We want a remote actuator for the old hand-operated low-voltage air circuit breakers that plants still run. It hangs on the breaker's front, charges and closes it, and trips it, while the electrician stands outside the arc flash boundary with our console. Plant electrical teams will buy it, 60 a year in all, one tool for all their breakers of this type, so it must adapt in the field. We're a small sheet-metal and machining shop with one fitter and no money for moulds or casting tools. Parts and labour should stay under €2,800, console excluded.

The breaker's handle comes off first. That leaves a 19 mm (3/4 in) shaft with two flats 12.7 mm apart. It needs 30 N m through 100 degrees at 80 degrees a second, then meets a solid stop. The console cuts the run after 1.4 s. The trip button is 22 mm across and takes 50 N over 6 mm. Around both is an escutcheon 270 mm tall and 90 to 115 mm wide, 22 mm proud of a painted steel door. On its centre line, the shaft sits 85 to 125 mm below the top edge and ends 55 to 65 mm in front of the door. The button is flush with the escutcheon, always 248 mm below the top edge.

No drilling, nothing left behind on the breaker, and the tool must stay put if its power fails. One person lifts it, so 9 kg at most without leads, and door furniture limits it to 290 mm wide at any setting. It works indoors, up to 40 °C, at most one operation a minute. The console supplies 24 V DC: 4.5 A on common, forward and reverse lines through a three-pin bayonet connector, shell size 12, and an 8 A pulse for tripping through a four-pin threaded one, size 14S.

# The design

**What pushes on the tool**

Three loads matter. Charging twists the tool about the breaker's shaft with 30 N m, and more at the solid stop. Tripping pushes the tool off the door, low down. And it has to carry its own weight on a door I may not drill.

Holding comes first, because it sets the frame. Electromagnets would let go when the power fails. Switchable permanent magnets don't, and they leave nothing behind. I take three stock ones, rated 400 N on thick steel, and count on only 200 N each on a thin painted door. Could they resist the twist alone? At a friction of 0.2 each gives 40 N, and they sit 74, 74 and 153 mm from the shaft: 40 × 0.301 = 12 N m. Not enough. So the escutcheon must take the twist. Two wings straddle it, and a top plate rests on its upper edge and takes the weight. The magnets only keep the tool against the door.

With a slip torque of 36 N m, settled below, a wing feels 36 / 0.153 = 235 N at its lower end. Its two M5 screws are worst off at full spread: the inner one then carries about 1.6 kN.

**Fitting breakers that differ**

A frame for each breaker would be simpler, but the buyer wants one tool. So I make clamped slides. The wings spread 15 mm a side, for 88 to 118 mm between them. The top plate slides 10 mm each way on the frame, which sets the depth to the door. The gearmotor slides in two slots, which puts the shaft 79.5 to 132 mm below the escutcheon's top. The button never changes height, so the trip drive stays fixed, 248 mm below the top plate's underside.

The frame is one 5 mm sheet, 172 mm wide and 215 mm tall, bent back at the top into an 82 mm flange. A milled frame would waste most of its block, and a welded one would need straightening. 5052 takes the 6.5 mm inside bend; 6061-T6 would be likely to crack. The top plate, wings and top magnet mount are flat 12 mm pieces that need reamed holes, 30 mm bores or threads in their edges, so they are milled from 6061. Twelve is also what the magnets ask for: their bodies reach 19 mm behind the flange, and 7 mm nylon feet on the wings make up the rest.

Mass settles aluminium. These frame pieces come to about 0.61 litres: 1.6 kg in aluminium, 4.8 kg in steel. Steel at the same sizes would take a 7.5 kg tool to 10.6 kg.

Two 6 mm dowels in the top plate run in a 6.2 mm slot of the flange and keep the depth slide square. Lead-in chamfers of 3 mm on the wings and the top plate help the tool on to the escutcheon.

The handle stands on the top plate, held by two M6 screws in tapped holes. On the front plate, the gearmotor high in its slots would come within 3 mm of the grip and take the finger room, and a 7.5 kg tool could slip from the hand. The top plate, wings and magnets are 1.8 kg, 95 mm behind the front plate's face, the gearmotor 2.4 kg, 46 mm in front of it, and the rest 3.3 kg, 30 mm behind. So the tool's centre of mass lies (1.8 × 95 + 3.3 × 30 − 2.4 × 46) / 7.5 = 21 mm behind that face. The handle's 29 mm feet fit on the top plate from 32 mm on, and there I put it. With the centre of mass 170 mm under the grip, the tool hangs about 4 degrees off upright, and 7 at the worst setting.

**Charging against a solid stop**

30 N m at 80 degrees a second is 30 × 1.4 = 42 W. A stock 24 V, 100 W brushless gearmotor with a 200:1 spur gearbox does it at 2,670 rpm, a little over its rated 2,500, and needs 30 / 200 = 0.15 N m at the rotor before losses, against about 0.38 N m rated. At constant speed, 100 degrees takes 1.25 s, which leaves 0.15 s of the console's time for the ramps. The output runs in 6804 and 6801 ball bearings. Its 90 mm flange has four M6 bolts on a 73.5 mm square, and their heavy 17 mm washers bridge the 8.5 mm slots. Holding 36 N m by friction takes 36 / (4 × 0.052) = 173 N a bolt, which 3 kN of clamping covers at a friction of 0.15.

The stop is the awkward part. An encoder with a servo drive would slow down before it, but costs money at each tool. A current limit alone lets at least 39 N m through, and does nothing about the spinning rotor. So a stock friction clutch slips at 36 N m: two linings × 0.3 × 2.7 kN × 22.5 mm. The console's timer then ends the run. That needs no encoder and no limit switch, and the €2,800 decides it.

The drive adapter on the clutch is turned from C45, with a milled socket 13.3 mm across its flats and 18 mm deep. There is no holding brake, so the electrician can turn the clutch's fluted drum by hand until the socket finds the shaft.

**Pressing the button from a plate that bends**

A screw drive would press the button too, but needs a second motor and reverse travel. A stock push solenoid with 15 mm of stroke needs one pulse, and its spring takes it back. Net of that spring it gives 60 N at the start and 140 N at the pole. At one pulse of under a second a minute, 192 W averages about 3 W, so a pulse-duty coil is enough.

The reaction bends the front plate as a cantilever of 245 mm. Across the window and slots 114 mm of width is left, so I = 114 × 5³ / 12 = 1,190 mm⁴. At 50 N it gives 50 × 245³ / (3 × 70,000 × 1,190) = 2.9 mm. The flange adds a little and the gearbox stiffens the middle. With the tip set 3 mm off the button, about 9 mm of stroke is left for the 6 mm needed. A 3 mm sheet would give 13.6 mm and the breaker might never trip. Stress isn't the issue: 140 N at the window's upper end makes about 56 MPa, and 5052-H32 yields at about 190.

Do the magnets hold? The tool would tip about the top magnet's upper edge: (2 × 200 × 144 + 200 × 15) / 294 = 206 N at the tip, against 140 N.

The solenoid hangs from a sawn piece of 60 × 30 × 5 angle, screwed into the lower ends of the motor's slots. An acetal tip on an M6 stem sets the depth, from 3 mm in to 8 mm out.

**Electronics and leads**

The driver board sits in a stock die-cast box, 120 × 100 × 54 mm. Beside the plate it would make the tool 112 + 86 + 100 = 298 mm wide at full spread. So a bent bracket carries it partly behind and below the plate, its side wall 51 mm from the centre, and the width is 263 mm. The box is pitched 19 degrees, so its connector looks forward and down. The motor's cable, three phases and five Hall wires, sags under the motor as slack for the height setting. The trip lead is held in two clips and ends at a terminal block with a suppression diode.

**Building and servicing it**

The solenoid on its bracket goes on first, then the open box, the gearmotor, clutch and adapter. The motor cable is plugged in, the speed and the current limit trimmed and the lid closed. The magnet frame is built on the bench, with the handle on it, slid on to the flange from behind and bolted. To take off the motor or box, open the lid, cut the cable tie, then unplug and unclip the cable.

**Check against the brief**

- 30 N m through 100 degrees: met, the gearmotor is rated for 30 and the clutch slips at 36. 80 degrees a second, slightly above its rated speed, and finishing within 1.4 s with ramps: to be tested.
- Solid stop: the clutch caps it at 36 N m; slip torque, lining wear and the gearbox, which is rated for 30 N m and bears 40 for a moment, to be tested. Its maker must say how many such stops it takes.
- Button, 50 N over 6 mm: the stroke is met on paper with 9 mm, the force isn't shown. At 40 °C the coil's resistance is 8% up, which brings 60 N rated at 20 °C under 52 N. The maker's force curve for a warm coil must settle it, or a larger solenoid; to be tested with the plate's give.
- Escutcheon 90 to 115 mm wide: met, 88 to 118. Shaft 85 to 125 mm down: met, 79.5 to 132. Shaft end 55 to 65 mm out: met, with 15 mm in the socket. Button at 248 mm: met.
- No drilling, nothing left behind, holds without power: met by layout; the pull on a real door is to be tested.
- 9 kg: met at an estimated 7.5 kg. 290 mm: met, 263 mm.
- 24 V and both connectors: met. 4.5 A: met by trimming. A driver's current limit set at that figure would go above it by its spread, so the limit is trimmed on each board to lie between 3.9 A, which still gives the 39 N m, and 4.5 A; the spread, and the torque and ramp time left, are to be tested.
- 40 °C, one operation a minute: to be tested.
- €2,800: not costed. Parts need quotes, and the one fitter's hours a count at 60 tools a year, before release. Stock drive units, no moulds or casting tools, and timed travel serve it.

There are two more weak spots, and both are still open. The socket has no floating coupling, so the clamps must be tightened with it on the shaft. I have yet to work out the side load from a shaft out of line; if the output bearings can't take it, a floating coupling must go in. And nothing on the tool senses where the breaker's shaft or button stands, so a stroke that falls short goes unnoticed. After a failed trip the electrician could walk up to a closed breaker, and even the full 6 mm wouldn't prove its contacts open. So the nameplate and the manual must say to treat it as closed, and to keep arc flash clothing on, until a voltage test shows the outgoing side dead. The nameplate in the model is still blank. Nor does the model have a switch to report the plunger's full stroke; I must ask the buyer whether the console can show its signal.

design.py (build123d, millimetres) builds the pieces and their assembly, and ends with product, the parts list, where each made piece names the folder of its shop programs. Its other words: bodies: what moves as one, the first standing still; joins: how the copies of a body hold; joints: a tree, each at 0 in the pose drawn; holds_by: the pair that keeps a setting, or hand, or load; stops: copies that meet at the end of a range; couples: gears, screws, belts and cables; springs: their two ends; cables: drawn only; order: each copy with the way it comes from, and how far; show: about six seconds of the product at work; stands: false if it is held, hung or bolted down; mounted: what a wall, door or bench holds; comes_out: pulls right out; in_place: wound, tied or threaded where it sits; yearly: how many are made in a year; spec: the ratings, loads, sizes and flows of such a product; drives: what moves each axis; tools: tool points with their payload. Part 1 of 3:

FILE: design.py
"""Remote switch actuator for a low-voltage air circuit breaker: a gearmotor charges and closes it, a solenoid trips it.

x runs to the right, y from the user toward the breaker, z up. Places on the tool are counted from the motor's axis
on the face of the front plate. The tool hangs upright on the breaker's door.
"""
from math import acos, atan2, cos, degrees, hypot, pi, radians, sin, tan

from build123d import *


# ---------------------------------------------------------------- sizes
CLEAR = {3: 3.4, 4: 4.5, 5: 5.5, 6: 6.6}  # clearance holes
PITCH = {3: 0.5, 4: 0.7, 5: 0.8, 6: 1.0}
EDGE = 0.4  # broken edges
LEAD_IN = 0.5

# Front plate
SHEET = 5
BEND_R = 6.5  # the least inner radius of this sheet
PLATE_W = 172
PLATE_BOTTOM = -81
PLATE_TOP = 134
PLATE_CORNER = 1
FLANGE_DEPTH = 82
BOLT_SQUARE = 73.5  # 90 mm gearhead flange: four holes on a 104 mm circle
BOLT_X = BOLT_SQUARE / 2
SLOT_W = 8.5
SLOT_TOP = 78  # centre of the upper end
SLOT_BOTTOM = -62  # centre of the lower end, where the solenoid bracket is screwed
WINDOW_W = 40.8  # guides the gearhead's boss
WINDOW_TOP = 77
WINDOW_BOTTOM = -58
WINDOW_R = 4
SIDE_SCREW_X = 72.5
SIDE_SCREW_Z = -43
BOX_SCREW_Z = (-38, -66)  # on the right
MOTOR_CLIP_Z = -18  # on the right

# Top plate, wings and magnets
BAR = 12
TOP_FRONT = 17
TOP_DEPTH = 105  # its rear, beyond the wings
TOP_Y = TOP_FRONT + TOP_DEPTH / 2
DEPTH_BOLT_X = 40
DEPTH_BOLT_Y = 52
DEPTH_TRAVEL = 10  # each way
GUIDE_PIN_D, GUIDE_PIN_L, GUIDE_PIN_Y = 6, 16, (39, 69)  # two dowels in a slot of the flange keep the depth slide square
GUIDE_SLOT_W, GUIDE_LEAD_IN = 6.2, 1.5
WING_Y = 106  # the wings' front face
WING_W = 53
WING_H = 165
WING_GAP = 88  # straddles the breaker's escutcheon
WING_CHAMFER = 2
ENTRY_CHAMFER = 3  # leads the wings and the top plate on to the escutcheon
WING_X = (WING_GAP + WING_W) / 2
WING_SCREW_X, WING_THREAD = (50, 66), 14
SPREAD_TRAVEL = 15  # of each wing, outward
FOOT_X = 75
FOOT_SCREW_Z = 112
FOOT_SCREW_PITCH = 116
FOOT_D, FOOT_H = 16, 7  # the feet lie flush with the magnets' poles
MOUNT_W, MOUNT_R = 62, 8
MOUNT_RISE = 19  # from the top plate to its magnet
MOUNT_SCREW_PITCH, MOUNT_THREAD = 44, 10

# Switchable magnet; its own z runs from the flange's seat toward the user
MAGNET_Z = 36  # on the wings
MAGNET_BORE, MAGNET_D, MAGNET_L = 30, 29.8, BAR + FOOT_H
MAGNET_FLANGE_L, MAGNET_FLANGE_W, MAGNET_FLANGE_T, MAGNET_SCREW_PITCH = 54, 32, 4, 42
MAGNET_CAP_D, MAGNET_CAP_H = 26, 12
CORE_D, CORE_ENDS = 20, (-9, -1)  # the turning magnet, over a fixed one
SPINDLE_D, STOP_LUG_R, STOP_LUG_W, STOP_LUG_Z = 8, 9, 3, 6
KNOB_D, KNOB_L, KNOB_Z, KNOB_TURN = 10, 30, 24, 180

# Handle
HANDLE_Y = 32  # on the top plate, as near the tool's centre of mass as the feet allow
HANDLE_PITCH = 132  # standard bridge handle, M6
HANDLE_L, HANDLE_H = 150, 46
HANDLE_FOOT, HANDLE_BAR = 17, 13
HANDLE_FOOT_W, HANDLE_GRIP_W = 29, 25
HANDLE_OUTER_R, HANDLE_INNER_R, HANDLE_EDGE_R = 27, 16, 3.5
HANDLE_SEAT, HANDLE_BORE = 10, 13
HANDLE_GROOVES, HANDLE_GROOVE_PITCH, HANDLE_GROOVE_R, HANDLE_GROOVE_DEPTH = 5, 3.6, 1.3, 0.7

# Gearmotor; its own z runs from the mounting face toward the user
FRAME, FRAME_R = 90, 4
CASE_L = 46
CASE_WALL = 3
GEAR_COVER_T = 6
COVER_RELIEF_L, COVER_RELIEF_PITCH, COVER_RELIEF_DEPTH = 21, 24.5, 0.5  # three on each side of the gear cover
CASE_SCREWS, CASE_DOWELS = [(39.5, 27), (-39.5, -27)], [(-39.5, 27), (39.5, -27)]  # they close and locate the gearbox
CASE_SCREW_SEAT, CASE_SCREW_L, CASE_DOWEL_D, CASE_DOWEL_L, CASE_BOSS_D = 8, 50, 4, 10, 10
MOTOR_FRONT = CASE_L + GEAR_COVER_T
MOTOR_FLANGE_T = 9
MOTOR_BODY_L = 41
MOTOR_REAR = MOTOR_FRONT + MOTOR_BODY_L
REAR_COVER_T = 7
MOTOR_END = MOTOR_REAR + REAR_COVER_T
NOTCH_MOUTH, NOTCH_ROOT, NOTCH_R = 27, 30.7, 7
COVER_SCREW = (41, 24)
COVER_RECESS = 3
OUTLET_W, OUTLET_H, OUTLET_L, OUTLET_STEP, OUTLET_R = 33, 13.5, 21, 2, 2
OUTLET_Y, OUTLET_Z = -51.5, 89.5
BUSHING_D, BUSHING_L = 11, 9
SPIGOT_D = 83  # standard spigot of a 90 mm motor
BOSS_D, BOSS_H = 40, 4
OUTPUT_OFFSET = 12
SHAFT_D, SHAFT_L, SHAFT_SHOULDER = 18, 42, 12
KEY_W, KEY_L, KEY_SEAT, KEY_START = 6, 25, 3.5, 15  # DIN 6885 A 6 x 6 x 25
STATOR_D, STATOR_BORE, STATOR_Z, STATOR_L, SLOTS = 76, 41, 67, 16, 12
ROTOR_D, MAGNET_RING = 40, 3
SHAFT_PRESS, STATOR_PRESS = 0.02, 0.06  # interference of the wheels and the rotor on their shafts, and of the stator in its housing
HALL_Z = 88
HALL_R = ROTOR_D / 2  # the sensors lie over the magnet's rim, where its field leaves the end face
# Spur stages from the motor on, 200:1 in all: module, pinion, wheel, the wheel's place along z and its width
STAGES = [(0.6, 14, 50, 42.5, 3), (0.6, 14, 64, 38, 4), (0.8, 14, 49, 28.5, 9), (1, 16, 56, 6.5, 15)]
GEAR_GAP = 0.5  # between the faces of neighbouring wheels
SHIFT, BACKLASH = 0.3, 0.08
MID_PLATE_Z, MID_PLATE_T = 22, 6
COVER_POSTS, COVER_POST_D = [(-38, -12), (38, -12), (-22, 38), (22, 38)], 6  # they keep the bearing plate at its ledge
THIRD_HOLE = 20  # passes the third pinion through the bearing plate
BUSH_L, BUSH_WALL = 5, 1.5
PINION_JOURNAL, PINION_BOSS_D = 12, 22  # the third cluster's front journal, which takes most of the last stage's force, and its boss
THIRD_Z = 6  # the front end of the third pinion
FLOAT = 0.1  # end play of each cluster
# Ball bearings: bore, outside, width, place along z
B6804, B6801, B6200, B608 = (20, 32, 7, -1), (12, 21, 5, MID_PLATE_Z), (10, 30, 9, 54), (8, 22, 7, 90)
B6804_END = B6804[3] + B6804[2]
THIRD_SWING = 23  # the third cluster lies toward a corner, where its wheel has room
CENTRES = [m * (z1 + z2) / 2 for m, z1, z2, _, _ in STAGES]
MOTOR_AXIS = Vector(0, 0)
OUTPUT_AXIS = Vector(0, OUTPUT_OFFSET)
THIRD_AXIS = OUTPUT_AXIS - Vector(0, CENTRES[3]).rotate(Axis.Z, -THIRD_SWING)
SECOND_AXIS = THIRD_AXIS + Vector(CENTRES[2], 0)
FIRST_AXIS = (SECOND_AXIS.normalized() * CENTRES[0]).rotate(
    Axis.Z, degrees(acos((CENTRES[0] ** 2 + SECOND_AXIS.length ** 2 - CENTRES[1] ** 2) / (2 * CENTRES[0] * SECOND_AXIS.length))))
GEAR_AXES = [MOTOR_AXIS, FIRST_AXIS, SECOND_AXIS, THIRD_AXIS, OUTPUT_AXIS]
CLAMP_WASHER_D, CLAMP_WASHER_T = 17, 3  # DIN 7349 M6
NAMEPLATE_W, NAMEPLATE_H, NAMEPLATE_T, NAMEPLATE_R = 86, 38, 1.5, 1.5

# Slip clutch; its own z runs from the output shaft's shoulder toward the breaker
SLIP_TORQUE = 36  # N m, a fifth over the breaker's load
CLUTCH_D, CLUTCH_WALL, CLUTCH_FLUTES = 62, 3, 24
CLUTCH_FROM, CLUTCH_FLOOR, CLUTCH_END = 13, 32, 40
HUB_D, HUB_FLANGE_T, HUB_NOSE_L, CLUTCH_BORE = 35, 4, 4, 28
LINING_D, LINING_BORE, LINING_T = 54, 36, 2
CLUTCH_PLATE_T, DISC_SPRING_T, DISC_SPRING_H = 3, 1.5, 2
KEYWAY_TO = 11.8  # DIN 6885 hub keyway for an 18 mm shaft
SET_SCREW_Z = 8

# Drive adapter; its own z runs from the clutch's face
ADAPTER_L, ADAPTER_FLANGE_T, ADAPTER_CIRCLE, NOSE_D, NOSE_R = 28, 6, 46, 30, 2
PILOT_D, PILOT_L = CLUTCH_BORE - 0.04, 3
SOCKET_L, SOCKET_W, SOCKET_R, SOCKET_DEPTH = 20.4, 13.3, 3, 18  # takes a 3/4 inch breaker shaft, 1/2 inch across its flats
SOCKET_LEAD_IN = 2
CHARGE_ANGLE = 100

# Solenoid; its own z runs from the tail face toward the user
SOLENOID_Y, SOLENOID_Z = 10, -114
SOLENOID_D = 51
SOLENOID_L = 56
SHELL_WALL, CAP_T, CAP_SPIGOT = 3, 3, 4
BASE_W, BASE_L, BASE_T = 86, 50, 3
BASE_BOLT_X, BASE_BOLT_Y = 34, (24, 54)
STROKE = 15
PLUNGER_D, PLUNGER_TAIL, NECK_D = 20, 10, 12
POLE_FACE, POLE_CONE = -38, 8
ROD_D, ROD_END, ROD_THREAD = 10, -59, 22
SPRING_L, SPRING_WIRE, SPRING_BIG, SPRING_SMALL, SPRING_TURNS = 27, 1.5, 48, 16, 6
SPRING_FREE = 55
RETAINER_D, RETAINER_T = 18, 2
COIL_LEAD_X, COIL_LEAD_Y, COIL_LEAD_HOLE = -15, 21.5, 7
TIP_D, TIP_L, TIP_THREAD, TIP_HOLE = 16, 20, 14, 16
TIP_Y, STEM_L, STEM_IN_TIP, THIN_NUT_H = 78, 35, 12, 3
TIP_IN, TIP_OUT = 3, 17  # the tip screws in until the nuts meet, and right out; to 8 out it keeps a diameter of thread

# Solenoid bracket, a stock angle, and what it carries
ANGLE_W, ANGLE_H, ANGLE_T, ANGLE_L = 60, 30, 5, 90
ANGLE_BOTTOM = SOLENOID_Z + SOLENOID_D / 2 + BASE_T
TERMINAL_X, TERMINAL_Y = -30, 39
TERMINAL_L, TERMINAL_W, TERMINAL_H, TERMINAL_PITCH, TERMINAL_WIRE_H = 16, 17, 14, 11.5, 6
CLIP_W, CLIP_REACH, CLIP_WALL, CLIP_TAB = 14, 18, 2.5, 4
CLIP_SQUEEZE = 0.5  # of a cable's sheath
MOTOR_DOWN = ANGLE_BOTTOM + ANGLE_H + BOLT_X + CLAMP_WASHER_D / 2  # the lower washers meet the bracket
MOTOR_UP = SLOT_TOP + SLOT_W / 2 - 3 - BOLT_X  # the upper bolts meet the slots' ends

# Solenoid lead and its plug; the plug's own z runs along the lead from the sleeve's free end
LEAD_D = 10
SLEEVE_AT, LEAD_DROOP = (-44, -35, -121), 38
SLEEVE_D, SLEEVE_L = 12, 62
SADDLE_Z, SADDLE_W, SADDLE_SPAN = 51, 6.5, 20
PLUG_START, PLUG_END, PLUG_D = 59, 108, 25
PLUG_THREAD_D = 22.2  # MIL-DTL-5015 shell 14S, 7/8-20 UNEF

# Control box, a stock die casting; its own origin is the middle of its floor
BOX_W, BOX_H = 100, 54
BOX_L = 120
BOX_WALL = 2
BOX_R, BOX_DRAFT, BOX_EDGE_R = 6, 1, 2
BOX_BRACKET_X = 51  # the face on which the box's left wall lies
BOX_Y, BOX_Z, BOX_PITCH = 38, -135, 19  # pitched down; sideways it is set square to the plate
BOX_X = BOX_BRACKET_X + BOX_W / 2 * cos(radians(BOX_DRAFT)) - BOX_H * sin(radians(BOX_DRAFT))
LID_T, LID_EDGE_R = 4, 2
LID_LIP, LID_LIP_W, LID_LIP_PLAY = 1.5, 1.2, 0.3
LID_SCREW_X, LID_SCREW_Y, LID_THREAD = 45, 55, 10
CORNER_BOSS, CORNER_BOSS_R, INSIDE_R, FLOOR_R = 9, 3.5, 2.4, 1
WALL_SCREW_Y, WALL_SCREW_PITCH, WALL_SCREW_Z = 29, 22, (45, 32)  # into the bracket, two above and one below
RECEPTACLE_Z = 34
RECEPTACLE_FLANGE, RECEPTACLE_HOLES, RECEPTACLE_D, RECEPTACLE_L = 26.2, 20.6, 19, 15  # MIL-DTL-26482 shell 12
RECEPTACLE_FLANGE_T, GASKET_T, GASKET_SQUEEZE = 2, 1, 0.2
RECEPTACLE_BARREL, RECEPTACLE_HOLE = 17.1, 18  # the shell's rear barrel, and the cut-out for mounting from the front
GROMMET_Z, GROMMET_HOLE, GROMMET_D, GROMMET_LIP = 40, 16, 21, 2.5  # the hole passes the motor cable's plugs
GROMMET_TAIL_D, GROMMET_SLIT, TIE_W = 11, 0.3, 2.5
MOTOR_CABLE_D = 8
BOX_TAB_END, BOX_TAB_EDGE, BOX_TAB_R = 83, 9, 3
BOX_ARM_KNEE, BOX_ARM_SHOULDER, BOX_ARM_EDGE, BOX_ARM_CUT = 23, 50, 9, 12  # the arm ends short of the adapter's nose

# Driver board
BOARD_W, BOARD_L, BOARD_T, BOARD_R = 78, 98, 1.6, 5
SPACER_L, SPACER_ACROSS, BOARD_HOLE = 10, 5.5, 3.2
BOARD_Z = BOX_WALL + SPACER_L
BOARD_SCREW_X, BOARD_SCREW_Y = 33, 42
RELAY_AT = [(-21, -24), (21, -24)]
RELAY_SIZE = (16.5, 22.5, 19)
SUPPLY_HEADER_AT, PHASE_HEADER_AT, HALL_HEADER_AT = (0, -24), (16, 30), (-16, 30)
POWER_PITCH, HALL_PITCH = 3.96, 2.5  # JST VH and XH
POWER_PLUG_H, HALL_PLUG_H, POWER_PIN_HOLE = 16.5, 10, 1.7
BARB, BARB_W, BARB_Z = 0.4, 3, 4.5  # latches a plug in its header
PEG_HOLE, PEG_AT = 1.45, (-1.5, 3.4)  # keys a power header, from its first pin

# The lowest point, z = 0, is the plug at the end of the lead
AXIS_HEIGHT = -SLEEVE_AT[2] + PLUG_END * sin(radians(LEAD_DROOP)) + PLUG_THREAD_D / 2 * cos(radians(LEAD_DROOP))

UP = (Align.CENTER, Align.CENTER, Align.MIN)
DOWN = (Align.CENTER, Align.CENTER, Align.MAX)
CSK = {3: 6.3, 5: 11.2}  # countersunk heads: ISO 7046 M3, ISO 10642 M5


# ---------------------------------------------------------------- features that several pieces share
def disc(d, z0, z1, at=((0, 0),), mode=Mode.ADD):
    """Round bosses, or holes, from z0 to z1."""
    with Locations(*[(*tuple(p)[:2], min(z0, z1)) for p in at]):
        Cylinder(d / 2, abs(z1 - z0), align=UP, mode=mode)


def bore(d, z0, z1, at=((0, 0),)):
    disc(d, z0, z1, at, Mode.SUBTRACT)


def turned(*points, mode=Mode.ADD):
    """A body of revolution about z through points (radius, z)."""
    with BuildSketch(Plane.XZ) as section:
        with BuildLine():
            Polyline(*points, close=True)
        make_face()
    revolve(section.sketch, Axis.Z, mode=mode)


def square(half_x, half_y=None):
    return [(sx * half_x, sy * (half_y or half_x)) for sx, sy in ((-1, 1), (1, 1), (1, -1), (-1, -1))]


def hexagon(across, z0, z1, mode=Mode.ADD):
    with BuildSketch(Plane.XY.offset(z0)) as outline:
        RegularPolygon(across / 2, 6, major_radius=False)
    extrude(outline.sketch, z1 - z0, mode=mode)


# ---------------------------------------------------------------- frame
def depth_slot_length():
    return 2 * DEPTH_TRAVEL + 6


def flange_openings():
    """The slots of the depth bolts, and that of the guide pins, open to the rear, as (x, y)."""
    half, start = GUIDE_SLOT_W / 2, GUIDE_PIN_Y[0] - DEPTH_TRAVEL - 1
    with BuildSketch() as openings:
        with Locations((-DEPTH_BOLT_X, DEPTH_BOLT_Y), (DEPTH_BOLT_X, DEPTH_BOLT_Y)):
            SlotOverall(depth_slot_length(), CLEAR[6], rotation=90)
        with Locations((0, (start + FLANGE_DEPTH) / 2)):
            SlotCenterToCenter(FLANGE_DEPTH - start, GUIDE_SLOT_W, rotation=90)
        with Locations((0, FLANGE_DEPTH)):
            RegularPolygon(half + GUIDE_LEAD_IN, 4)
    return openings.sketch


def front_plate_openings():
    """Slots, window and holes of the upright face, as (x, z)."""
    with BuildSketch() as openings:
        with Locations(*[(s * BOLT_X, (SLOT_TOP + SLOT_BOTTOM) / 2) for s in (-1, 1)]):
            SlotCenterToCenter(SLOT_TOP - SLOT_BOTTOM, SLOT_W, rotation=90)
        with Locations((0, (WINDOW_TOP + WINDOW_BOTTOM) / 2)):
            RectangleRounded(WINDOW_W, WINDOW_TOP - WINDOW_BOTTOM, WINDOW_R)
        with Locations((-SIDE_SCREW_X, SIDE_SCREW_Z), *[(SIDE_SCREW_X, z) for z in (*BOX_SCREW_Z, MOTOR_CLIP_Z)]):
            Circle(CLEAR[6] / 2)
    return openings.sketch


def make_front_plate():
    with BuildPart() as plate:
        with BuildSketch(Plane.YZ) as section:
            Polygon((0, PLATE_BOTTOM), (SHEET, PLATE_BOTTOM), (SHEET, PLATE_TOP - SHEET), (FLANGE_DEPTH, PLATE_TOP - SHEET),
                    (FLANGE_DEPTH, PLATE_TOP), (0, PLATE_TOP), align=None)
            fillet(section.vertices().sort_by_distance((0, PLATE_TOP))[0], BEND_R + SHEET)
            fillet(section.vertices().sort_by_distance((SHEET, PLATE_TOP - SHEET))[0], BEND_R)
        extrude(amount=PLATE_W / 2, both=True)
        corners = plate.edges().filter_by(Axis.Y).group_by(Axis.Z)[0] + plate.edges().filter_by(Axis.Z).group_by(Axis.Y)[-1]
        fillet(corners, PLATE_CORNER)
        extrude(Plane.XZ * front_plate_openings(), SHEET, dir=(0, 1, 0), mode=Mode.SUBTRACT)
        extrude(Pos(0, 0, PLATE_TOP) * flange_openings(), SHEET, dir=(0, 0, -1), mode=Mode.SUBTRACT)
    return plate.part


SCREW_LINE_Y = WING_Y + BAR / 2
MOUNT_SCREW_X = [-MOUNT_SCREW_PITCH / 2, MOUNT_SCREW_PITCH / 2]
DEPTH_HOLES = [(s * DEPTH_BOLT_X, DEPTH_BOLT_Y - TOP_Y) for s in (-1, 1)]
GUIDE_HOLES = [(0, y - TOP_Y) for y in GUIDE_PIN_Y]
HANDLE_HOLES = [(s * HANDLE_PITCH / 2, HANDLE_Y - TOP_Y) for s in (-1, 1)]
MOUNT_HOLES = [(x, SCREW_LINE_Y - TOP_Y) for x in MOUNT_SCREW_X]
SPREAD_SLOTS = [(s * (sum(WING_SCREW_X) + SPREAD_TRAVEL) / 2, SCREW_LINE_Y - TOP_Y) for s in (-1, 1)]
SPREAD_SLOT_L = WING_SCREW_X[1] - WING_SCREW_X[0] + SPREAD_TRAVEL + 5


def make_top_plate():
    """Rests on the escutcheon. The wings hang under its two slots, and are clamped from above with the tool in place."""
    with BuildPart() as plate:
        Box(PLATE_W, TOP_DEPTH, BAR, align=UP)
        chamfer(plate.faces().sort_by(Axis.Z)[0].edges().sort_by(Axis.Y)[-1], ENTRY_CHAMFER)
        bore(CLEAR[6], 0, BAR, DEPTH_HOLES)
        bore(GUIDE_PIN_D, 0, BAR, GUIDE_HOLES)  # reamed
        bore(6, 0, BAR, HANDLE_HOLES)  # M6
        with BuildSketch():
            with Locations(*SPREAD_SLOTS):
                SlotOverall(SPREAD_SLOT_L, CLEAR[5])
        extrude(amount=BAR, mode=Mode.SUBTRACT)
        with Locations(*[Plane((x, y, 0), z_dir=(0, 0, -1)) for x, y in MOUNT_HOLES]):
            CounterSinkHole(CLEAR[5] / 2, CSK[5] / 2, BAR, 90)
    return plate.part


WING_EAR_X = PLATE_W / 2 - WING_X
WING_EDGE_HOLES = [x - WING_X for x in WING_SCREW_X]
WING_MAGNET = (0, MAGNET_Z - PLATE_TOP - BAR)
WING_HOLES = ([(FOOT_X - WING_X, FOOT_SCREW_Z - PLATE_TOP - BAR - k * FOOT_SCREW_PITCH) for k in (0, 1)]
              + [(0, WING_MAGNET[1] + s * MAGNET_SCREW_PITCH / 2) for s in (-1, 1)])
MOUNT_MAGNET_HOLES = [(s * MAGNET_SCREW_PITCH / 2, MOUNT_RISE) for s in (-1, 1)]


def edge_threads(y, way, xs, depth):
    """M5 holes along the middle of a bar's edge, which looks along way (1 or -1) in y."""
    with Locations(*[Plane((x, y, BAR / 2), z_dir=(0, way, 0)) for x in xs]):
        Cylinder(5 / 2, depth, align=DOWN, mode=Mode.SUBTRACT)


def make_wing():
    """Magnet mount and frame side; its ear stands beside the top plate. Turned over, the right wing is the left one."""
    with BuildPart() as wing:
        Box(WING_W, WING_H, BAR, align=(Align.CENTER, Align.MAX, Align.MIN))
        chamfer(wing.edges().filter_by(Axis.X).group_by(Axis.Y)[-1], WING_CHAMFER)
        with Locations((WING_EAR_X, 0, 0)):
            Box(WING_W, BAR, BAR, align=(Align.MAX, Align.MAX, Align.MIN), mode=Mode.SUBTRACT)  # seat of the top plate
        chamfer(wing.edges().filter_by(Axis.Y).group_by(Axis.X)[0], ENTRY_CHAMFER)
        edge_threads(-BAR, 1, WING_EDGE_HOLES, WING_THREAD)
        bore(5, 0, BAR, WING_HOLES)  # M5
        bore(MAGNET_BORE, 0, BAR, [WING_MAGNET])
    return wing.part


def top_mount_outline():
    with BuildSketch() as outline:
        Rectangle(MOUNT_W, 2 * MOUNT_RISE, align=(Align.CENTER, Align.MIN))
        fillet(outline.vertices().group_by(Axis.Y)[-1], MOUNT_R)
    return outline.sketch


def make_top_magnet_mount():
    with BuildPart() as mount:
        extrude(top_mount_outline(), BAR)
        edge_threads(0, -1, MOUNT_SCREW_X, MOUNT_THREAD)
        bore(5, 0, BAR, MOUNT_MAGNET_HOLES)  # M5
        bore(MAGNET_BORE, 0, BAR, [(0, MOUNT_RISE)])
    return mount.part


def make_magnet_housing():  # with its poles, its fixed magnet and its detent as one solid
    with BuildPart() as housing:
        disc(MAGNET_D, -MAGNET_L, 0)
        chamfer(housing.edges().group_by(Axis.Z)[0], 1)
        with BuildSketch():
            SlotOverall(MAGNET_FLANGE_L, MAGNET_FLANGE_W)
            with GridLocations(MAGNET_SCREW_PITCH, 1, 2, 1):
                Circle(CLEAR[5] / 2, mode=Mode.SUBTRACT)
        extrude(amount=MAGNET_FLANGE_T)
        disc(MAGNET_CAP_D, 0, MAGNET_CAP_H)
        fillet(housing.edges().group_by(Axis.Z)[-1], 1.5)
        with Locations((0, 0, -MAGNET_L)):
            Box(4, MAGNET_D, 1, align=UP, mode=Mode.SUBTRACT)  # parts the two poles
        bore(CORE_D + 0.2, CORE_ENDS[0] - FLOAT, CORE_ENDS[1] + FLOAT)
        bore(SPINDLE_D + 0.1, CORE_ENDS[1], MAGNET_CAP_H)
        with BuildSketch(Plane.XY.offset(STOP_LUG_Z - FLOAT)):  # the stop lug's half turn
            Circle(STOP_LUG_R + 0.5)
            with Locations((0, STOP_LUG_W / 2)):
                Rectangle(MAGNET_CAP_D, MAGNET_CAP_D, align=(Align.CENTER, Align.MIN), mode=Mode.SUBTRACT)
        extrude(amount=STOP_LUG_W + 2 * FLOAT, mode=Mode.SUBTRACT)
    return housing.part


def make_magnet_knob():
    with BuildPart() as knob:
        with Locations((0, 0, KNOB_Z)):
            Cylinder(KNOB_D / 2, KNOB_L, rotation=(0, 90, 0))
        fillet(knob.edges().filter_by(GeomType.CIRCLE), 2.5)
        disc(SPINDLE_D, CORE_ENDS[1], KNOB_Z)
        disc(CORE_D, *CORE_ENDS)
        with Locations((0, 0, STOP_LUG_Z)):
            Box(STOP_LUG_R, STOP_LUG_W, STOP_LUG_W, align=(Align.MIN, Align.CENTER, Align.MIN))
    return knob.part


def make_door_foot():
    with BuildPart() as foot:
        disc(FOOT_D, 0, FOOT_H)
        fillet(foot.edges().group_by(Axis.Z)[-1], 1)
        bore(CSK[5], FOOT_H - 1, FOOT_H)  # keeps the screw's head off the door
        with Locations((0, 0, FOOT_H - 1)):
            CounterSinkHole(CLEAR[5] / 2, CSK[5] / 2, FOOT_H, 90)
    return foot.part


def make_handle():
    with BuildPart() as handle:
        with BuildSketch(Plane.XZ) as arch:
            Rectangle(HANDLE_L, HANDLE_H, align=(Align.CENTER, Align.MIN))
            fillet(arch.vertices().group_by(Axis.Y)[-1], HANDLE_OUTER_R)
            RectangleRounded(HANDLE_L - 2 * HANDLE_FOOT, 2 * (HANDLE_H - HANDLE_BAR), HANDLE_INNER_R, mode=Mode.SUBTRACT)
        extrude(amount=HANDLE_FOOT_W, both=True)
        with BuildSketch(Plane.YZ):
            Polygon((-HANDLE_FOOT_W / 2, -1), (HANDLE_FOOT_W / 2, -1), (HANDLE_GRIP_W / 2, HANDLE_H + 1),
                    (-HANDLE_GRIP_W / 2, HANDLE_H + 1), align=None)
        extrude(amount=HANDLE_L, both=True, mode=Mode.INTERSECT)
        flanks = [f for f in handle.faces() if abs(f.normal_at().Y) > 0.9]
        fillet([e for f in flanks for e in f.edges() if e.center().Z > 1], HANDLE_EDGE_R)
        with Locations((0, 0, HANDLE_H + HANDLE_GROOVE_R - HANDLE_GROOVE_DEPTH)):
            with GridLocations(1, HANDLE_GROOVE_PITCH, 1, HANDLE_GROOVES):
                Cylinder(HANDLE_GROOVE_R, HANDLE_L - 2 * HANDLE_OUTER_R - 2, rotation=(0, 90, 0), mode=Mode.SUBTRACT)
        feet = [(-HANDLE_PITCH / 2, 0), (HANDLE_PITCH / 2, 0)]
        bore(CLEAR[6], 0, HANDLE_SEAT, feet)
        bore(HANDLE_BORE, HANDLE_SEAT, HANDLE_H, feet)
    return handle.part


# ---------------------------------------------------------------- gearmotor, a bought unit
def gear_outline(module, teeth, shift, phase):
    """Involute teeth, 20 degrees; one tooth points along phase."""
    pitch_r, angle = module * teeth / 2, radians(20)
    base, tip, root = pitch_r * cos(angle), pitch_r + module * (1 + shift), pitch_r - module * (1.25 - shift)
    involute = lambda a: tan(a) - a
    thick = module * (pi / 2 + 2 * shift * tan(angle) - BACKLASH)
    half = lambda r: thick / 2 / pitch_r + involute(angle) - involute(acos(min(base / r, 1)))
    flank = lambda side: [Vector(r, 0).rotate(Axis.Z, side * degrees(half(r))) for r in (root, (root + tip) / 2, tip)]
    with BuildLine() as tooth:
        ThreePointArc(*flank(-1))
        Line(flank(-1)[-1], flank(1)[-1])
        ThreePointArc(*flank(1)[::-1])
        Line(flank(1)[0], flank(-1)[0].rotate(Axis.Z, 360 / teeth))
    with BuildSketch() as outline:
        make_face([edge.rotate(Axis.Z, phase + 360 * k / teeth) for k in range(teeth) for edge in tooth.edges()])
    return outline.sketch


def line_of_centres(stage):
    way = GEAR_AXES[stage + 1] - GEAR_AXES[stage]
    return degrees(atan2(way.Y, way.X))


def pinion_teeth(stage, z0, z1):
    module, teeth = STAGES[stage][:2]
    extrude(Pos(0, 0, z0) * gear_outline(module, teeth, SHIFT, line_of_centres(stage)), z1 - z0, dir=(0, 0, 1))


WHEEL_SEATS = (7, 7, 9, 22)
JOURNALS = (5, 5, 8)


def make_wheel(stage):
    module, _, teeth, z, width = STAGES[stage]
    with BuildPart() as wheel:
        extrude(Pos(0, 0, z) * gear_outline(module, teeth, -SHIFT, line_of_centres(stage) + 180 + 180 / teeth), width, dir=(0, 0, 1))
        bore(WHEEL_SEATS[stage], z, z + width)
    return wheel.part


def make_pinion_shaft(cluster):
    """The shaft of a cluster: it carries the wheel of one stage, and the pinion of the next is cut on it."""
    front, front_journal = (THIRD_Z, PINION_JOURNAL) if cluster == 2 else (MID_PLATE_Z + MID_PLATE_T, JOURNALS[cluster])
    z, width = STAGES[cluster + 1][3:]
    with BuildPart() as shaft:
        disc(front_journal - 0.04, front - BUSH_L + 0.3, front + FLOAT)
        disc(JOURNALS[cluster] - 0.04, front, CASE_L + BUSH_L - 0.3)
        disc(WHEEL_SEATS[cluster] + SHAFT_PRESS, front + FLOAT, CASE_L - FLOAT)
        pinion_teeth(cluster + 1, z - GEAR_GAP + FLOAT, z + width + GEAR_GAP)
    return shaft.part


def make_bush(journal):
    with BuildPart() as bush:
        disc(journal + 2 * BUSH_WALL, 0, BUSH_L)
        bore(journal, 0, BUSH_L)
    return bush.part


def bearing_sizes(bearing):
    inside, outside, width, _ = bearing
    section = (outside - inside) / 2
    return inside / 2 + 0.32 * section, (inside + outside) / 4, 0.28 * section, outside / 2 - 0.32 * section


def make_inner_ring(bearing):
    inside, _, width, z = bearing
    land, track, ball, _ = bearing_sizes(bearing)
    with BuildPart() as ring:
        disc(2 * land, z, z + width)
        bore(inside, z, z + width)
        with Locations((0, 0, z + width / 2)):
            Torus(track, ball + 0.03, mode=Mode.SUBTRACT)
    return ring.part


def make_outer_ring(bearing):  # with its balls and two shields
    _, outside, width, z = bearing
    land, track, ball, shoulder = bearing_sizes(bearing)
    lip = land + 0.04
    with BuildPart() as ring:
        turned((outside / 2, z), (outside / 2, z + width), (shoulder, z + width), (shoulder, z + width - 0.3), (lip, z + width - 0.3),
               (lip, z + width - 0.8), (shoulder, z + width - 0.8), (shoulder, z + 0.8), (lip, z + 0.8), (lip, z + 0.3),
               (shoulder, z + 0.3), (shoulder, z))
        with Locations((0, 0, z + width / 2)):
            with PolarLocations(track, int(1.8 * track / ball)):
                Sphere(ball, rotation=(0, 0, 180))
    return ring.part


def gear_room(wall, boss_r):
    with BuildSketch() as room:
        RectangleRounded(FRAME - 2 * wall, FRAME - 2 * wall, FRAME_R)
        with Locations(*square(BOLT_X + 2)):
            RectangleRounded(2 * boss_r + 4, 2 * boss_r + 4, boss_r, mode=Mode.SUBTRACT)
        with Locations(*CASE_SCREWS, *CASE_DOWELS):
            Circle(CASE_BOSS_D / 2, mode=Mode.SUBTRACT)
    return room.sketch


def frame_block(z0, z1):
    with BuildSketch(Plane.XY.offset(z0)) as outline:
        RectangleRounded(FRAME, FRAME, FRAME_R)
        with Locations(*square(BOLT_X)):
            Circle(CLEAR[6] / 2, mode=Mode.SUBTRACT)
    extrude(outline.sketch, z1 - z0)


def make_gear_case():
    floor = CASE_WALL + 0.5
    with BuildPart() as case:
        frame_block(0, CASE_L)
        extrude(Pos(0, 0, floor) * gear_room(CASE_WALL + 0.8, 9), CASE_L, mode=Mode.SUBTRACT)
        extrude(Pos(0, 0, MID_PLATE_Z) * gear_room(CASE_WALL, 6.5), CASE_L, mode=Mode.SUBTRACT)  # ledge of the bearing plate
        with BuildSketch(Plane.XY.offset(floor)):  # ribs
            with Locations(OUTPUT_AXIS):
                for angle in range(0, 180, 45):
                    Rectangle(2 * FRAME, 2, rotation=angle)
            add(gear_room(CASE_WALL, 6.5), mode=Mode.INTERSECT)
        extrude(amount=2)
        disc(BOSS_D, -BOSS_H, B6804_END, [OUTPUT_AXIS])
        chamfer(case.edges().group_by(Axis.Z)[0], LEAD_IN)
        disc(PINION_BOSS_D, floor, THIRD_Z, [THIRD_AXIS])
        bore(B6804[1], B6804[3], B6804_END, [OUTPUT_AXIS])
        bore(B6804[1] - 5, -BOSS_H, B6804[3], [OUTPUT_AXIS])
        bore(PINION_JOURNAL + 2 * BUSH_WALL, THIRD_Z - BUSH_L, THIRD_Z, [THIRD_AXIS])
        bore(CLEAR[4], 0, CASE_L, CASE_SCREWS)
        bore(7.5, 0, CASE_SCREW_SEAT, CASE_SCREWS)
        bore(CASE_DOWEL_D, CASE_L - CASE_DOWEL_L / 2, CASE_L, CASE_DOWELS)
    return case.part


def make_bearing_plate():
    top = MID_PLATE_Z + MID_PLATE_T
    with BuildPart() as plate:
        extrude(Pos(0, 0, MID_PLATE_Z) * gear_room(CASE_WALL, 6.5), MID_PLATE_T)
        bore(B6801[1], MID_PLATE_Z, MID_PLATE_Z + B6801[2], [OUTPUT_AXIS])
        bore(B6801[1] - 3.5, MID_PLATE_Z, top, [OUTPUT_AXIS])
        bore(THIRD_HOLE, MID_PLATE_Z, top, [THIRD_AXIS])
        bore(JOURNALS[0] + 2 * BUSH_WALL, top - BUSH_L, top, [FIRST_AXIS, SECOND_AXIS])
    return plate.part


def make_gear_cover():
    with BuildPart() as cover:
        frame_block(CASE_L, MOTOR_FRONT)
        with Locations((0, 0, CASE_L)):
            with PolarLocations(FRAME / 2, 4):
                with GridLocations(1, COVER_RELIEF_PITCH, 1, 3):
                    Box(2 * COVER_RELIEF_DEPTH, COVER_RELIEF_L, GEAR_COVER_T, align=UP, mode=Mode.SUBTRACT)
        disc(COVER_POST_D, MID_PLATE_Z + MID_PLATE_T + FLOAT, CASE_L, COVER_POSTS)  # the cover seats on the case
        bore(CLEAR[4], CASE_L, MOTOR_FRONT, CASE_SCREWS)
        bore(CASE_DOWEL_D, CASE_L, MOTOR_FRONT, CASE_DOWELS)
        bore(13, CASE_L, MOTOR_FRONT)
        turned((SPIGOT_D / 2 - 3.2, MOTOR_FRONT - 2.2), (SPIGOT_D / 2, MOTOR_FRONT - 2.2), (SPIGOT_D / 2, MOTOR_FRONT),
               (SPIGOT_D / 2 - 3.2, MOTOR_FRONT), mode=Mode.SUBTRACT)
        for axis, journal in zip(GEAR_AXES[1:], JOURNALS):
            bore(journal + 2 * BUSH_WALL, CASE_L, CASE_L + BUSH_L, [axis])
    return cover.part


def key_outline():
    with BuildSketch(Plane.XZ.offset(KEY_SEAT - SHAFT_D / 2)) as outline:
        with Locations((0, -KEY_START - KEY_L / 2)):
            SlotOverall(KEY_L, KEY_W, rotation=90)
    return outline.sketch


def make_output_shaft():
    gear_z, gear_w = STAGES[3][3:]
    r = (SHAFT_D - 0.02) / 2
    with BuildPart() as shaft:
        turned((0, -SHAFT_L), (r - 1, -SHAFT_L), (r, 1 - SHAFT_L), (r, -SHAFT_SHOULDER), (0, -SHAFT_SHOULDER))
        disc(B6804[0], -SHAFT_SHOULDER, B6804_END)
        disc(WHEEL_SEATS[3] + 1.5, B6804_END, gear_z)
        disc(WHEEL_SEATS[3] + SHAFT_PRESS, gear_z, gear_z + gear_w)
        disc(B6801[0] + 2.5, gear_z + gear_w, MID_PLATE_Z)
        disc(B6801[0], MID_PLATE_Z, MID_PLATE_Z + B6801[2])
        extrude(key_outline(), KEY_W, dir=(0, 1, 0), mode=Mode.SUBTRACT)
    return shaft.part


def make_key():
    with BuildPart() as key:
        extrude(key_outline(), KEY_W, dir=(0, 1, 0))
    return key.part


def notched_outline():
    """The motor's section: its corners are cut away for the mounting bolts."""
    half = FRAME / 2
    corner = [Vector(half, NOTCH_MOUTH), Vector(NOTCH_ROOT, NOTCH_ROOT), Vector(NOTCH_MOUTH, half)]
    with BuildSketch() as outline:
        Polygon(*[p.rotate(Axis.Z, 90 * k) for k in range(4) for p in corner], align=None)
        fillet([v for v in outline.vertices() if hypot(v.X, v.Y) < half], NOTCH_R)
        fillet([v for v in outline.vertices() if max(abs(v.X), abs(v.Y)) > half - 0.1], 1.5)
    return outline.sketch


COVER_SCREWS = [Vector(*COVER_SCREW).rotate(Axis.Z, 90 * k) for k in range(4)]


def wire_notch(z0, z1):
    with Locations((0, -STATOR_D / 2 - 3, z0)):
        Box(16, 14, z1 - z0, align=UP, mode=Mode.SUBTRACT)


def make_motor_housing():
    seat = B6200[3]
    with BuildPart() as housing:
        frame_block(MOTOR_FRONT, MOTOR_FRONT + MOTOR_FLANGE_T)
        extrude(Pos(0, 0, MOTOR_FRONT) * notched_outline(), MOTOR_BODY_L)
        chamfer(housing.edges().group_by(Axis.Z)[-1], EDGE)  # the seam of the rear cover
        turned((SPIGOT_D / 2 - 3, MOTOR_FRONT - 2), (SPIGOT_D / 2, MOTOR_FRONT - 2), (SPIGOT_D / 2, MOTOR_FRONT), (SPIGOT_D / 2 - 3, MOTOR_FRONT))
        bore(STATOR_D - 4, seat + 3, STATOR_Z)
        bore(STATOR_D, STATOR_Z, MOTOR_REAR)
        disc(B6200[1] + 7, seat + 3, seat + B6200[2])
        bore(B6200[1], seat, seat + B6200[2])
        bore(B6200[1] - 8, MOTOR_FRONT, seat)
        bore(3, MOTOR_REAR - 10, MOTOR_REAR, COVER_SCREWS)  # M3
        bore(4, MOTOR_FRONT, CASE_SCREW_SEAT + CASE_SCREW_L + 1.5, CASE_SCREWS)  # M4
        wire_notch(STATOR_Z + STATOR_L, MOTOR_REAR)
    return housing.part


def make_motor_cover():
    inside, half = MOTOR_END - 2.5, FRAME / 2
    with BuildPart() as cover:
        with BuildSketch(Plane.XY.offset(MOTOR_END - OUTLET_L)) as outlet:
            Polygon((-OUTLET_W / 2, -half), (2 - OUTLET_W / 2, -half - OUTLET_H), (OUTLET_W / 2 - 2, -half - OUTLET_H), (OUTLET_W / 2, -half), align=None)
            fillet(outlet.vertices().group_by(Axis.Y)[0], OUTLET_R)
        extrude(amount=OUTLET_L - OUTLET_STEP)
        fillet(cover.edges().group_by(Axis.Z)[-1].sort_by(Axis.Y)[:-1], 0.75 * OUTLET_R)
        extrude(Pos(0, 0, MOTOR_REAR) * notched_outline(), REAR_COVER_T)
        fillet(cover.edges().group_by(Axis.Z)[-1], 2 * EDGE)
        with BuildSketch(Plane.XY.offset(MOTOR_END - COVER_RECESS)):
            with PolarLocations(0, 4):
                with Locations((COVER_SCREW[0] + 4, COVER_SCREW[1] + 4)):
                    RectangleRounded(15, 15, 3.4)
        extrude(amount=COVER_RECESS, mode=Mode.SUBTRACT)
        bore(CLEAR[3], MOTOR_REAR, MOTOR_END, COVER_SCREWS)
        bore(STATOR_D - 2, MOTOR_REAR, inside)
        disc(B608[1] + 5, B608[3], inside)
        bore(B608[1], B608[3], inside)
        with Locations((0, 0, HALL_Z + BOARD_T)):
            with PolarLocations(31, 3, 90):  # posts of the Hall board
                Cylinder(2.5, inside - HALL_Z - BOARD_T, align=UP)
        with Locations((0, -half, MOTOR_END - OUTLET_L + 2)):
            Box(OUTLET_W - 8, OUTLET_H - 2, OUTLET_L - OUTLET_STEP - 4.5, align=(Align.CENTER, Align.MAX, Align.MIN), mode=Mode.SUBTRACT)
        wire_notch(MOTOR_REAR, inside - OUTLET_STEP)
        with Locations((OUTLET_W / 2, OUTLET_Y, OUTLET_Z)):
            Cylinder(BUSHING_D / 2, 12, rotation=(0, 90, 0), mode=Mode.SUBTRACT)
    return cover.part


def make_cable_bushing():
    with BuildPart() as bushing:
        disc(BUSHING_D, -4, BUSHING_L)
        chamfer(bushing.edges().group_by(Axis.Z)[-1], 0.6)
        bore(MOTOR_CABLE_D + 0.2, -4, BUSHING_L)
    return bushing.part


TOOTH_W, COIL_IN, COIL_OUT = 5, 23, 32.5


def make_stator():  # a stack of insulated 0.5 mm laminations as one solid
    outside = (STATOR_D + STATOR_PRESS) / 2
    with BuildPart() as stator:
        with BuildSketch(Plane.XY.offset(STATOR_Z)):
            Circle(COIL_IN - 0.8)
            with PolarLocations(STATOR_BORE / 2, SLOTS, 180 / SLOTS):
                Rectangle(8, 2, mode=Mode.SUBTRACT)
            with PolarLocations(STATOR_D / 4 - 1, SLOTS):
                Rectangle(STATOR_D / 2, TOOTH_W)
            Circle(STATOR_BORE / 2, mode=Mode.SUBTRACT)
        extrude(amount=STATOR_L)
        turned((COIL_OUT + 1, STATOR_Z), (outside, STATOR_Z), (outside, STATOR_Z + STATOR_L), (COIL_OUT + 1, STATOR_Z + STATOR_L))
    return stator.part


def make_stator_coil():
    with BuildPart() as coil:
        with BuildSketch(Plane.YZ.offset(COIL_IN)):
            with Locations((0, STATOR_Z + STATOR_L / 2)):
                RectangleRounded(TOOTH_W + 6.4, STATOR_L + 6.4, 3.2)
                Rectangle(TOOTH_W, STATOR_L, mode=Mode.SUBTRACT)
        extrude(amount=COIL_OUT - COIL_IN)
    return coil.part


def make_rotor_shaft():
    with BuildPart() as shaft:
        pinion_teeth(0, STAGES[0][3], CASE_L + 3)
        disc(B6200[0], CASE_L + 3, B6200[3] + B6200[2])
        disc(B6200[0] + 2 + SHAFT_PRESS, B6200[3] + B6200[2], B608[3])
        disc(B608[0], B608[3], B608[3] + B608[2])
    return shaft.part


def make_rotor():  # steel core with a bonded ten-pole ring magnet
    with BuildPart() as rotor:
        disc(ROTOR_D, STATOR_Z - 1, STATOR_Z + STATOR_L + 2)
        bore(ROTOR_D - 2 * MAGNET_RING, STATOR_Z + STATOR_L, STATOR_Z + STATOR_L + 2)
        bore(B6200[0] + 2, STATOR_Z - 1, STATOR_Z + STATOR_L)
    return rotor.part


def make_hall_board():
    with BuildPart() as board:
        disc(STATOR_D - 6, HALL_Z, HALL_Z + BOARD_T)
        bore(B608[1] + 7, HALL_Z, HALL_Z + BOARD_T)
        with Locations((0, 0, HALL_Z)):
            with PolarLocations(HALL_R, 3, 90):
                Box(3, 4, 1.5, align=DOWN)
    return board.part


def make_wave_washer():
    with BuildPart() as washer:
        disc(B608[1] - 0.4, 0, 0.5)
        bore(B608[1] - 4.5, 0, 0.5)
    return washer.part


def nameplate_outline():
    with BuildSketch() as outline:
        RectangleRounded(NAMEPLATE_W, NAMEPLATE_H, NAMEPLATE_R)
    return outline.sketch


def make_nameplate():
    with BuildPart() as plate:
        extrude(nameplate_outline(), NAMEPLATE_T)
    return plate.part


ADAPTER_HOLES = [Vector(ADAPTER_CIRCLE / 2, 0).rotate(Axis.Z, 45 + 90 * k) for k in range(4)]


def socket_outline():
    with BuildSketch() as outline:
        RectangleRounded(SOCKET_L, SOCKET_W, SOCKET_R)
    return outline.sketch


def make_drive_adapter():  # goes on the breaker's shaft in place of its charging handle, which is taken off first
    flange, nose, pilot = CLUTCH_D / 2, NOSE_D / 2, PILOT_D / 2
    with BuildPart() as adapter:
        turned((0, -PILOT_L), (pilot - LEAD_IN, -PILOT_L), (pilot, LEAD_IN - PILOT_L), (pilot, 0), (flange - LEAD_IN, 0), (flange, LEAD_IN),
               (flange, ADAPTER_FLANGE_T - LEAD_IN), (flange - LEAD_IN, ADAPTER_FLANGE_T), (nose, ADAPTER_FLANGE_T), (nose, ADAPTER_L - 1),
               (nose - 1, ADAPTER_L), (0, ADAPTER_L))
        fillet(adapter.edges().filter_by(GeomType.CIRCLE).filter_by_position(Axis.Z, ADAPTER_FLANGE_T, ADAPTER_FLANGE_T).sort_by(SortBy.RADIUS)[0], NOSE_R)
        extrude(Pos(0, 0, ADAPTER_L) * socket_outline(), -SOCKET_DEPTH, mode=Mode.SUBTRACT)
        chamfer(adapter.faces().sort_by(Axis.Z)[-1].inner_wires()[0].edges(), SOCKET_LEAD_IN)
        bore(CLEAR[5], 0, ADAPTER_FLANGE_T, ADAPTER_HOLES)
    return adapter.part


# ---------------------------------------------------------------- slip clutch, a bought unit
HUB_FLANGE_Z = CLUTCH_FLOOR - LINING_T - HUB_FLANGE_T
LINING_Z = (HUB_FLANGE_Z - LINING_T, CLUTCH_FLOOR - LINING_T)
CLUTCH_PLATE_Z = LINING_Z[0] - CLUTCH_PLATE_T
DISC_SPRING_Z = CLUTCH_PLATE_Z - DISC_SPRING_H
DRUM_BORE = CLUTCH_D - 2 * CLUTCH_WALL


def make_clutch_hub():
    with BuildPart() as hub:
        disc(HUB_D, 0, HUB_FLANGE_Z)
        disc(LINING_D, HUB_FLANGE_Z, LINING_Z[1])
        disc(CLUTCH_BORE - 0.05, LINING_Z[1], CLUTCH_FLOOR + HUB_NOSE_L)
        bore(SHAFT_D, 0, CLUTCH_END)
        chamfer(hub.edges().group_by(Axis.Z)[0], LEAD_IN)
        Box(KEYWAY_TO, KEY_W, CLUTCH_END, align=(Align.MIN, Align.CENTER, Align.MIN), mode=Mode.SUBTRACT)
        with Locations((0, 0, SET_SCREW_Z)):
            with PolarLocations(HUB_D / 2, 2, 0, 180):
                Cylinder(6 / 2, HUB_D - SHAFT_D + 4, rotation=(0, 90, 0), mode=Mode.SUBTRACT)  # M6, on the key and across it
    return hub.part


def make_clutch_drum():  # fluted: the hand turns the adapter by it until the socket meets the shaft's flats
    with BuildPart() as drum:
        disc(CLUTCH_D, CLUTCH_FROM, CLUTCH_END)
        bore(DRUM_BORE, CLUTCH_FROM, CLUTCH_FLOOR)
        bore(CLUTCH_BORE, CLUTCH_FLOOR, CLUTCH_END)
        chamfer(drum.edges().group_by(Axis.Z)[-1], LEAD_IN)
        with Locations((0, 0, CLUTCH_FROM)):
            with PolarLocations(CLUTCH_D / 2 + 1, CLUTCH_FLUTES, 180 / CLUTCH_FLUTES):
                Cylinder(2, CLUTCH_END - CLUTCH_FROM, align=UP, mode=Mode.SUBTRACT)
            Box(DRUM_BORE + 2.4, 5.1, LINING_Z[1] - CLUTCH_FROM, align=UP, mode=Mode.SUBTRACT)  # takes the plate's lugs
        bore(5, CLUTCH_FLOOR, CLUTCH_END, ADAPTER_HOLES)  # M5
    return drum.part

def make_clutch_plate():
    with BuildPart() as plate:
        disc(DRUM_BORE - 0.2, 0, CLUTCH_PLATE_T)
        Box(DRUM_BORE + 2.2, 5, CLUTCH_PLATE_T, align=UP)
        bore(LINING_BORE, 0, CLUTCH_PLATE_T)
    return plate.part


def make_disc_spring():  # as the ring presses it, with 2.7 kN
    inside, outside, rise = LINING_BORE / 2, LINING_D / 2, DISC_SPRING_H - DISC_SPRING_T
    with BuildPart() as spring:
        turned((outside, 0), (outside, DISC_SPRING_T), (inside, DISC_SPRING_H), (inside, rise))
    return spring.part


def make_clutch_ring():  # screwed into the drum and locked there by its maker
    with BuildPart() as ring:
        disc(DRUM_BORE, CLUTCH_FROM, DISC_SPRING_Z)
        bore(HUB_D + 0.1, CLUTCH_FROM, DISC_SPRING_Z)
        bore(4, CLUTCH_FROM, CLUTCH_FROM + 3, [(0, s * ADAPTER_CIRCLE / 2) for s in (-1, 1)])  # for a pin spanner
    return ring.part


# ---------------------------------------------------------------- trip solenoid, a bought unit, and its bracket
BASE_HOLES = [(s * BASE_BOLT_X, y) for y in BASE_BOLT_Y for s in (-1, 1)]
SHELL_BORE = SOLENOID_D - 2 * SHELL_WALL
SLEEVE_OUT = PLUNGER_D + 2
COIL_ENDS = (-CAP_T - CAP_SPIGOT, CAP_T + CAP_SPIGOT - SOLENOID_L)


def make_solenoid_shell():
    top = SOLENOID_D / 2
    with BuildPart() as shell:
        disc(SOLENOID_D, -CAP_T, CAP_T - SOLENOID_L)
        with Locations((0, top, -SOLENOID_L / 2)):
            Box(BASE_W, BASE_T, BASE_L, align=(Align.CENTER, Align.MIN, Align.CENTER))
            Box(16, SHELL_WALL, BASE_L, align=(Align.CENTER, Align.MAX, Align.CENTER))  # weld seam
        bore(SHELL_BORE, 0, -SOLENOID_L)
        with BuildSketch(Plane.XZ.offset(-top - BASE_T)):
            with Locations(*[(x, SOLENOID_Y - y) for x, y in BASE_HOLES]):
                Circle(CLEAR[6] / 2)
            with Locations((COIL_LEAD_X, SOLENOID_Y - COIL_LEAD_Y)):
                Circle(COIL_LEAD_HOLE / 2 + 1)
        extrude(amount=top - 8, mode=Mode.SUBTRACT)
    return shell.part


def make_guide_cap():
    with BuildPart() as cap:
        disc(SOLENOID_D, 0, -CAP_T)
        chamfer(cap.edges().group_by(Axis.Z)[-1], LEAD_IN)
        disc(SHELL_BORE, -CAP_T, COIL_ENDS[0])
        disc(SLEEVE_OUT + 6, 0, 1)
        bore(SLEEVE_OUT, 1, COIL_ENDS[0])
    return cap.part


def make_pole_cap():
    with BuildPart() as cap:
        disc(SOLENOID_D, CAP_T - SOLENOID_L, -SOLENOID_L)
        chamfer(cap.edges().group_by(Axis.Z)[0], LEAD_IN)
        disc(SHELL_BORE, COIL_ENDS[1], CAP_T - SOLENOID_L)
        disc(SLEEVE_OUT, POLE_FACE, COIL_ENDS[1])
        turned((0, POLE_FACE), (PLUNGER_D / 2 - 1.5, POLE_FACE), (ROD_D / 2 + 1, POLE_FACE - POLE_CONE - 0.5), (0, POLE_FACE - POLE_CONE - 0.5), mode=Mode.SUBTRACT)
        bore(ROD_D + 0.2, POLE_FACE, -SOLENOID_L)
    return cap.part


def make_plunger_sleeve():
    with BuildPart() as sleeve:
        disc(SLEEVE_OUT, 1, POLE_FACE)
        bore(PLUNGER_D + 0.1, 1, POLE_FACE)
    return sleeve.part


def make_bobbin():
    with BuildPart() as bobbin:
        disc(SHELL_BORE - 0.5, *COIL_ENDS)
        bore(SHELL_BORE, COIL_ENDS[0] - 1.5, COIL_ENDS[1] + 1.5)
        disc(SLEEVE_OUT + 2, *COIL_ENDS)
        bore(SLEEVE_OUT, *COIL_ENDS)
    return bobbin.part


def make_solenoid_coil():
    with BuildPart() as coil:
        disc(SHELL_BORE - 2, COIL_ENDS[0] - 1.5, COIL_ENDS[1] + 1.5)
        bore(SLEEVE_OUT + 2, *COIL_ENDS)
    return coil.part


def make_plunger():  # the iron core and its non-magnetic push rod as one solid
    r, shoulder = PLUNGER_D / 2, POLE_FACE + STROKE
    with BuildPart() as plunger:
        turned((0, SPRING_L), (NECK_D / 2, SPRING_L), (NECK_D / 2, PLUNGER_TAIL + 2), (r, PLUNGER_TAIL), (r, shoulder), (r - 2, shoulder),
               (ROD_D / 2 + 0.7, shoulder - POLE_CONE), (ROD_D / 2, shoulder - POLE_CONE), (ROD_D / 2, -SOLENOID_L), (4, -SOLENOID_L),
               (4, -SOLENOID_L - 1.05), (ROD_D / 2, -SOLENOID_L - 1.05), (ROD_D / 2, ROD_END), (0, ROD_END))
        bore(5, SPRING_L, SPRING_L - 12)  # M5
        bore(6, ROD_END, ROD_END + ROD_THREAD)  # M6
    return plunger.part


def make_stop_clip():  # DIN 6799 8
    with BuildPart() as clip:
        disc(16, 0, 1)
        bore(8, 0, 1)
        Box(7, 10, 1, align=(Align.CENTER, Align.MIN, Align.MIN), mode=Mode.SUBTRACT)
    return clip.part


def make_return_spring():
    """A conical coil: its turns nest as the plunger pulls in."""
    steps, points = 12 * SPRING_TURNS, []
    for k in range(steps + 1):
        t = k / steps
        radius = SPRING_BIG / 2 - (SPRING_BIG - SPRING_SMALL) / 2 * (1 - cos(pi * t ** 1.2)) / 2
        height = SPRING_WIRE / 2 + (SPRING_L - SPRING_WIRE) * (1 - cos(pi * t)) / 2
        points.append((radius * cos(2 * pi * SPRING_TURNS * t), radius * sin(2 * pi * SPRING_TURNS * t), height))
    with BuildPart() as spring:
        with BuildLine() as path:
            wire = Spline(*points)
        with BuildSketch(Plane(origin=wire @ 0, z_dir=wire % 0)):
            Circle(SPRING_WIRE / 2)
        sweep(path=path.line, is_frenet=True)
    return spring.part


def make_spring_retainer():
    with BuildPart() as retainer:
        disc(RETAINER_D, 0, RETAINER_T)
        chamfer(retainer.edges().group_by(Axis.Z)[-1], 0.8)
        bore(5.3, 0, RETAINER_T)
    return retainer.part


def make_plunger_tip():
    with BuildPart() as tip:
        disc(TIP_D, 0, TIP_L)
        chamfer(tip.edges().filter_by(GeomType.CIRCLE), LEAD_IN)
        bore(6, 0, TIP_THREAD)  # M6
        bore(6 - PITCH[6], 0, TIP_HOLE)
    return tip.part


BRACKET_SCREW_Z = SLOT_BOTTOM - ANGLE_BOTTOM


def make_solenoid_bracket():  # its origin is the heel of the angle
    with BuildPart() as bracket:
        with BuildSketch(Plane.YZ):
            Rectangle(ANGLE_W, ANGLE_T, align=Align.MIN)
            Rectangle(ANGLE_T, ANGLE_H, align=Align.MIN)
        extrude(amount=ANGLE_L / 2, both=True)
        bore(CLEAR[6], 0, ANGLE_T, [(x, y - SHEET) for x, y in BASE_HOLES])
        bore(COIL_LEAD_HOLE, 0, ANGLE_T, [(COIL_LEAD_X, COIL_LEAD_Y - SHEET)])
        bore(3, 0, ANGLE_T, [(TERMINAL_X, TERMINAL_Y - SHEET)])  # M3
        with BuildSketch(Plane.XZ):
            with Locations((-BOLT_X, BRACKET_SCREW_Z), (BOLT_X, BRACKET_SCREW_Z)):
                Circle(CLEAR[6] / 2)
        extrude(amount=-ANGLE_T, mode=Mode.SUBTRACT)
    return bracket.part


TERMINAL_WEB = 4


def make_terminal_block():  # body, brass inserts and screws as one solid
    with BuildPart() as block:
        Box(TERMINAL_L, TERMINAL_W, TERMINAL_WEB, align=UP)
        with GridLocations(1, TERMINAL_PITCH, 1, 2):
            Box(TERMINAL_L, TERMINAL_W - TERMINAL_PITCH, TERMINAL_H - 5, align=UP)
        with GridLocations(TERMINAL_L / 2, TERMINAL_PITCH, 2, 2):
            Cylinder(2.6, TERMINAL_H, align=UP)
            with Locations((0, 0, TERMINAL_H)):
                Hole(1.9, 4)  # the clamp screws lie in these wells
        with Locations((0, 0, TERMINAL_WIRE_H)):
            with GridLocations(TERMINAL_L, TERMINAL_PITCH, 2, 2):
                Cylinder(1.8, TERMINAL_L - 4, rotation=(0, 90, 0), mode=Mode.SUBTRACT)
        with Locations((TERMINAL_L / 4, 0, TERMINAL_WIRE_H - 0.9)):
            with GridLocations(1, TERMINAL_PITCH, 1, 2):
                Cylinder(1, 4, align=UP)  # the screws' tips; the diode's legs are hooked behind them
        bore(3.2, 0, TERMINAL_WEB)
    return block.part


def make_suppression_diode():
    half, hook, reach = TERMINAL_PITCH / 2, 2.5, TERMINAL_L / 2 + 4
    with BuildPart() as diode:
        with BuildLine() as legs:
            FilletPolyline((hook, -half, 1.8), (hook, -half, 0), (reach, -half, 0), (reach, half, 0), (hook, half, 0), (hook, half, 1.8), radius=0.5)
        with BuildSketch(Plane.XY.offset(1.8)):
            with Locations((hook, -half)):
                Circle(0.45)
        sweep(path=legs.line)
        with Locations((reach, 0, 0)):
            Cylinder(1.7, 7, rotation=(90, 0, 0))
    return diode.part


CLIP_R, MOTOR_CLIP_R = LEAD_D / 2 + CLIP_WALL, MOTOR_CABLE_D / 2 + CLIP_WALL
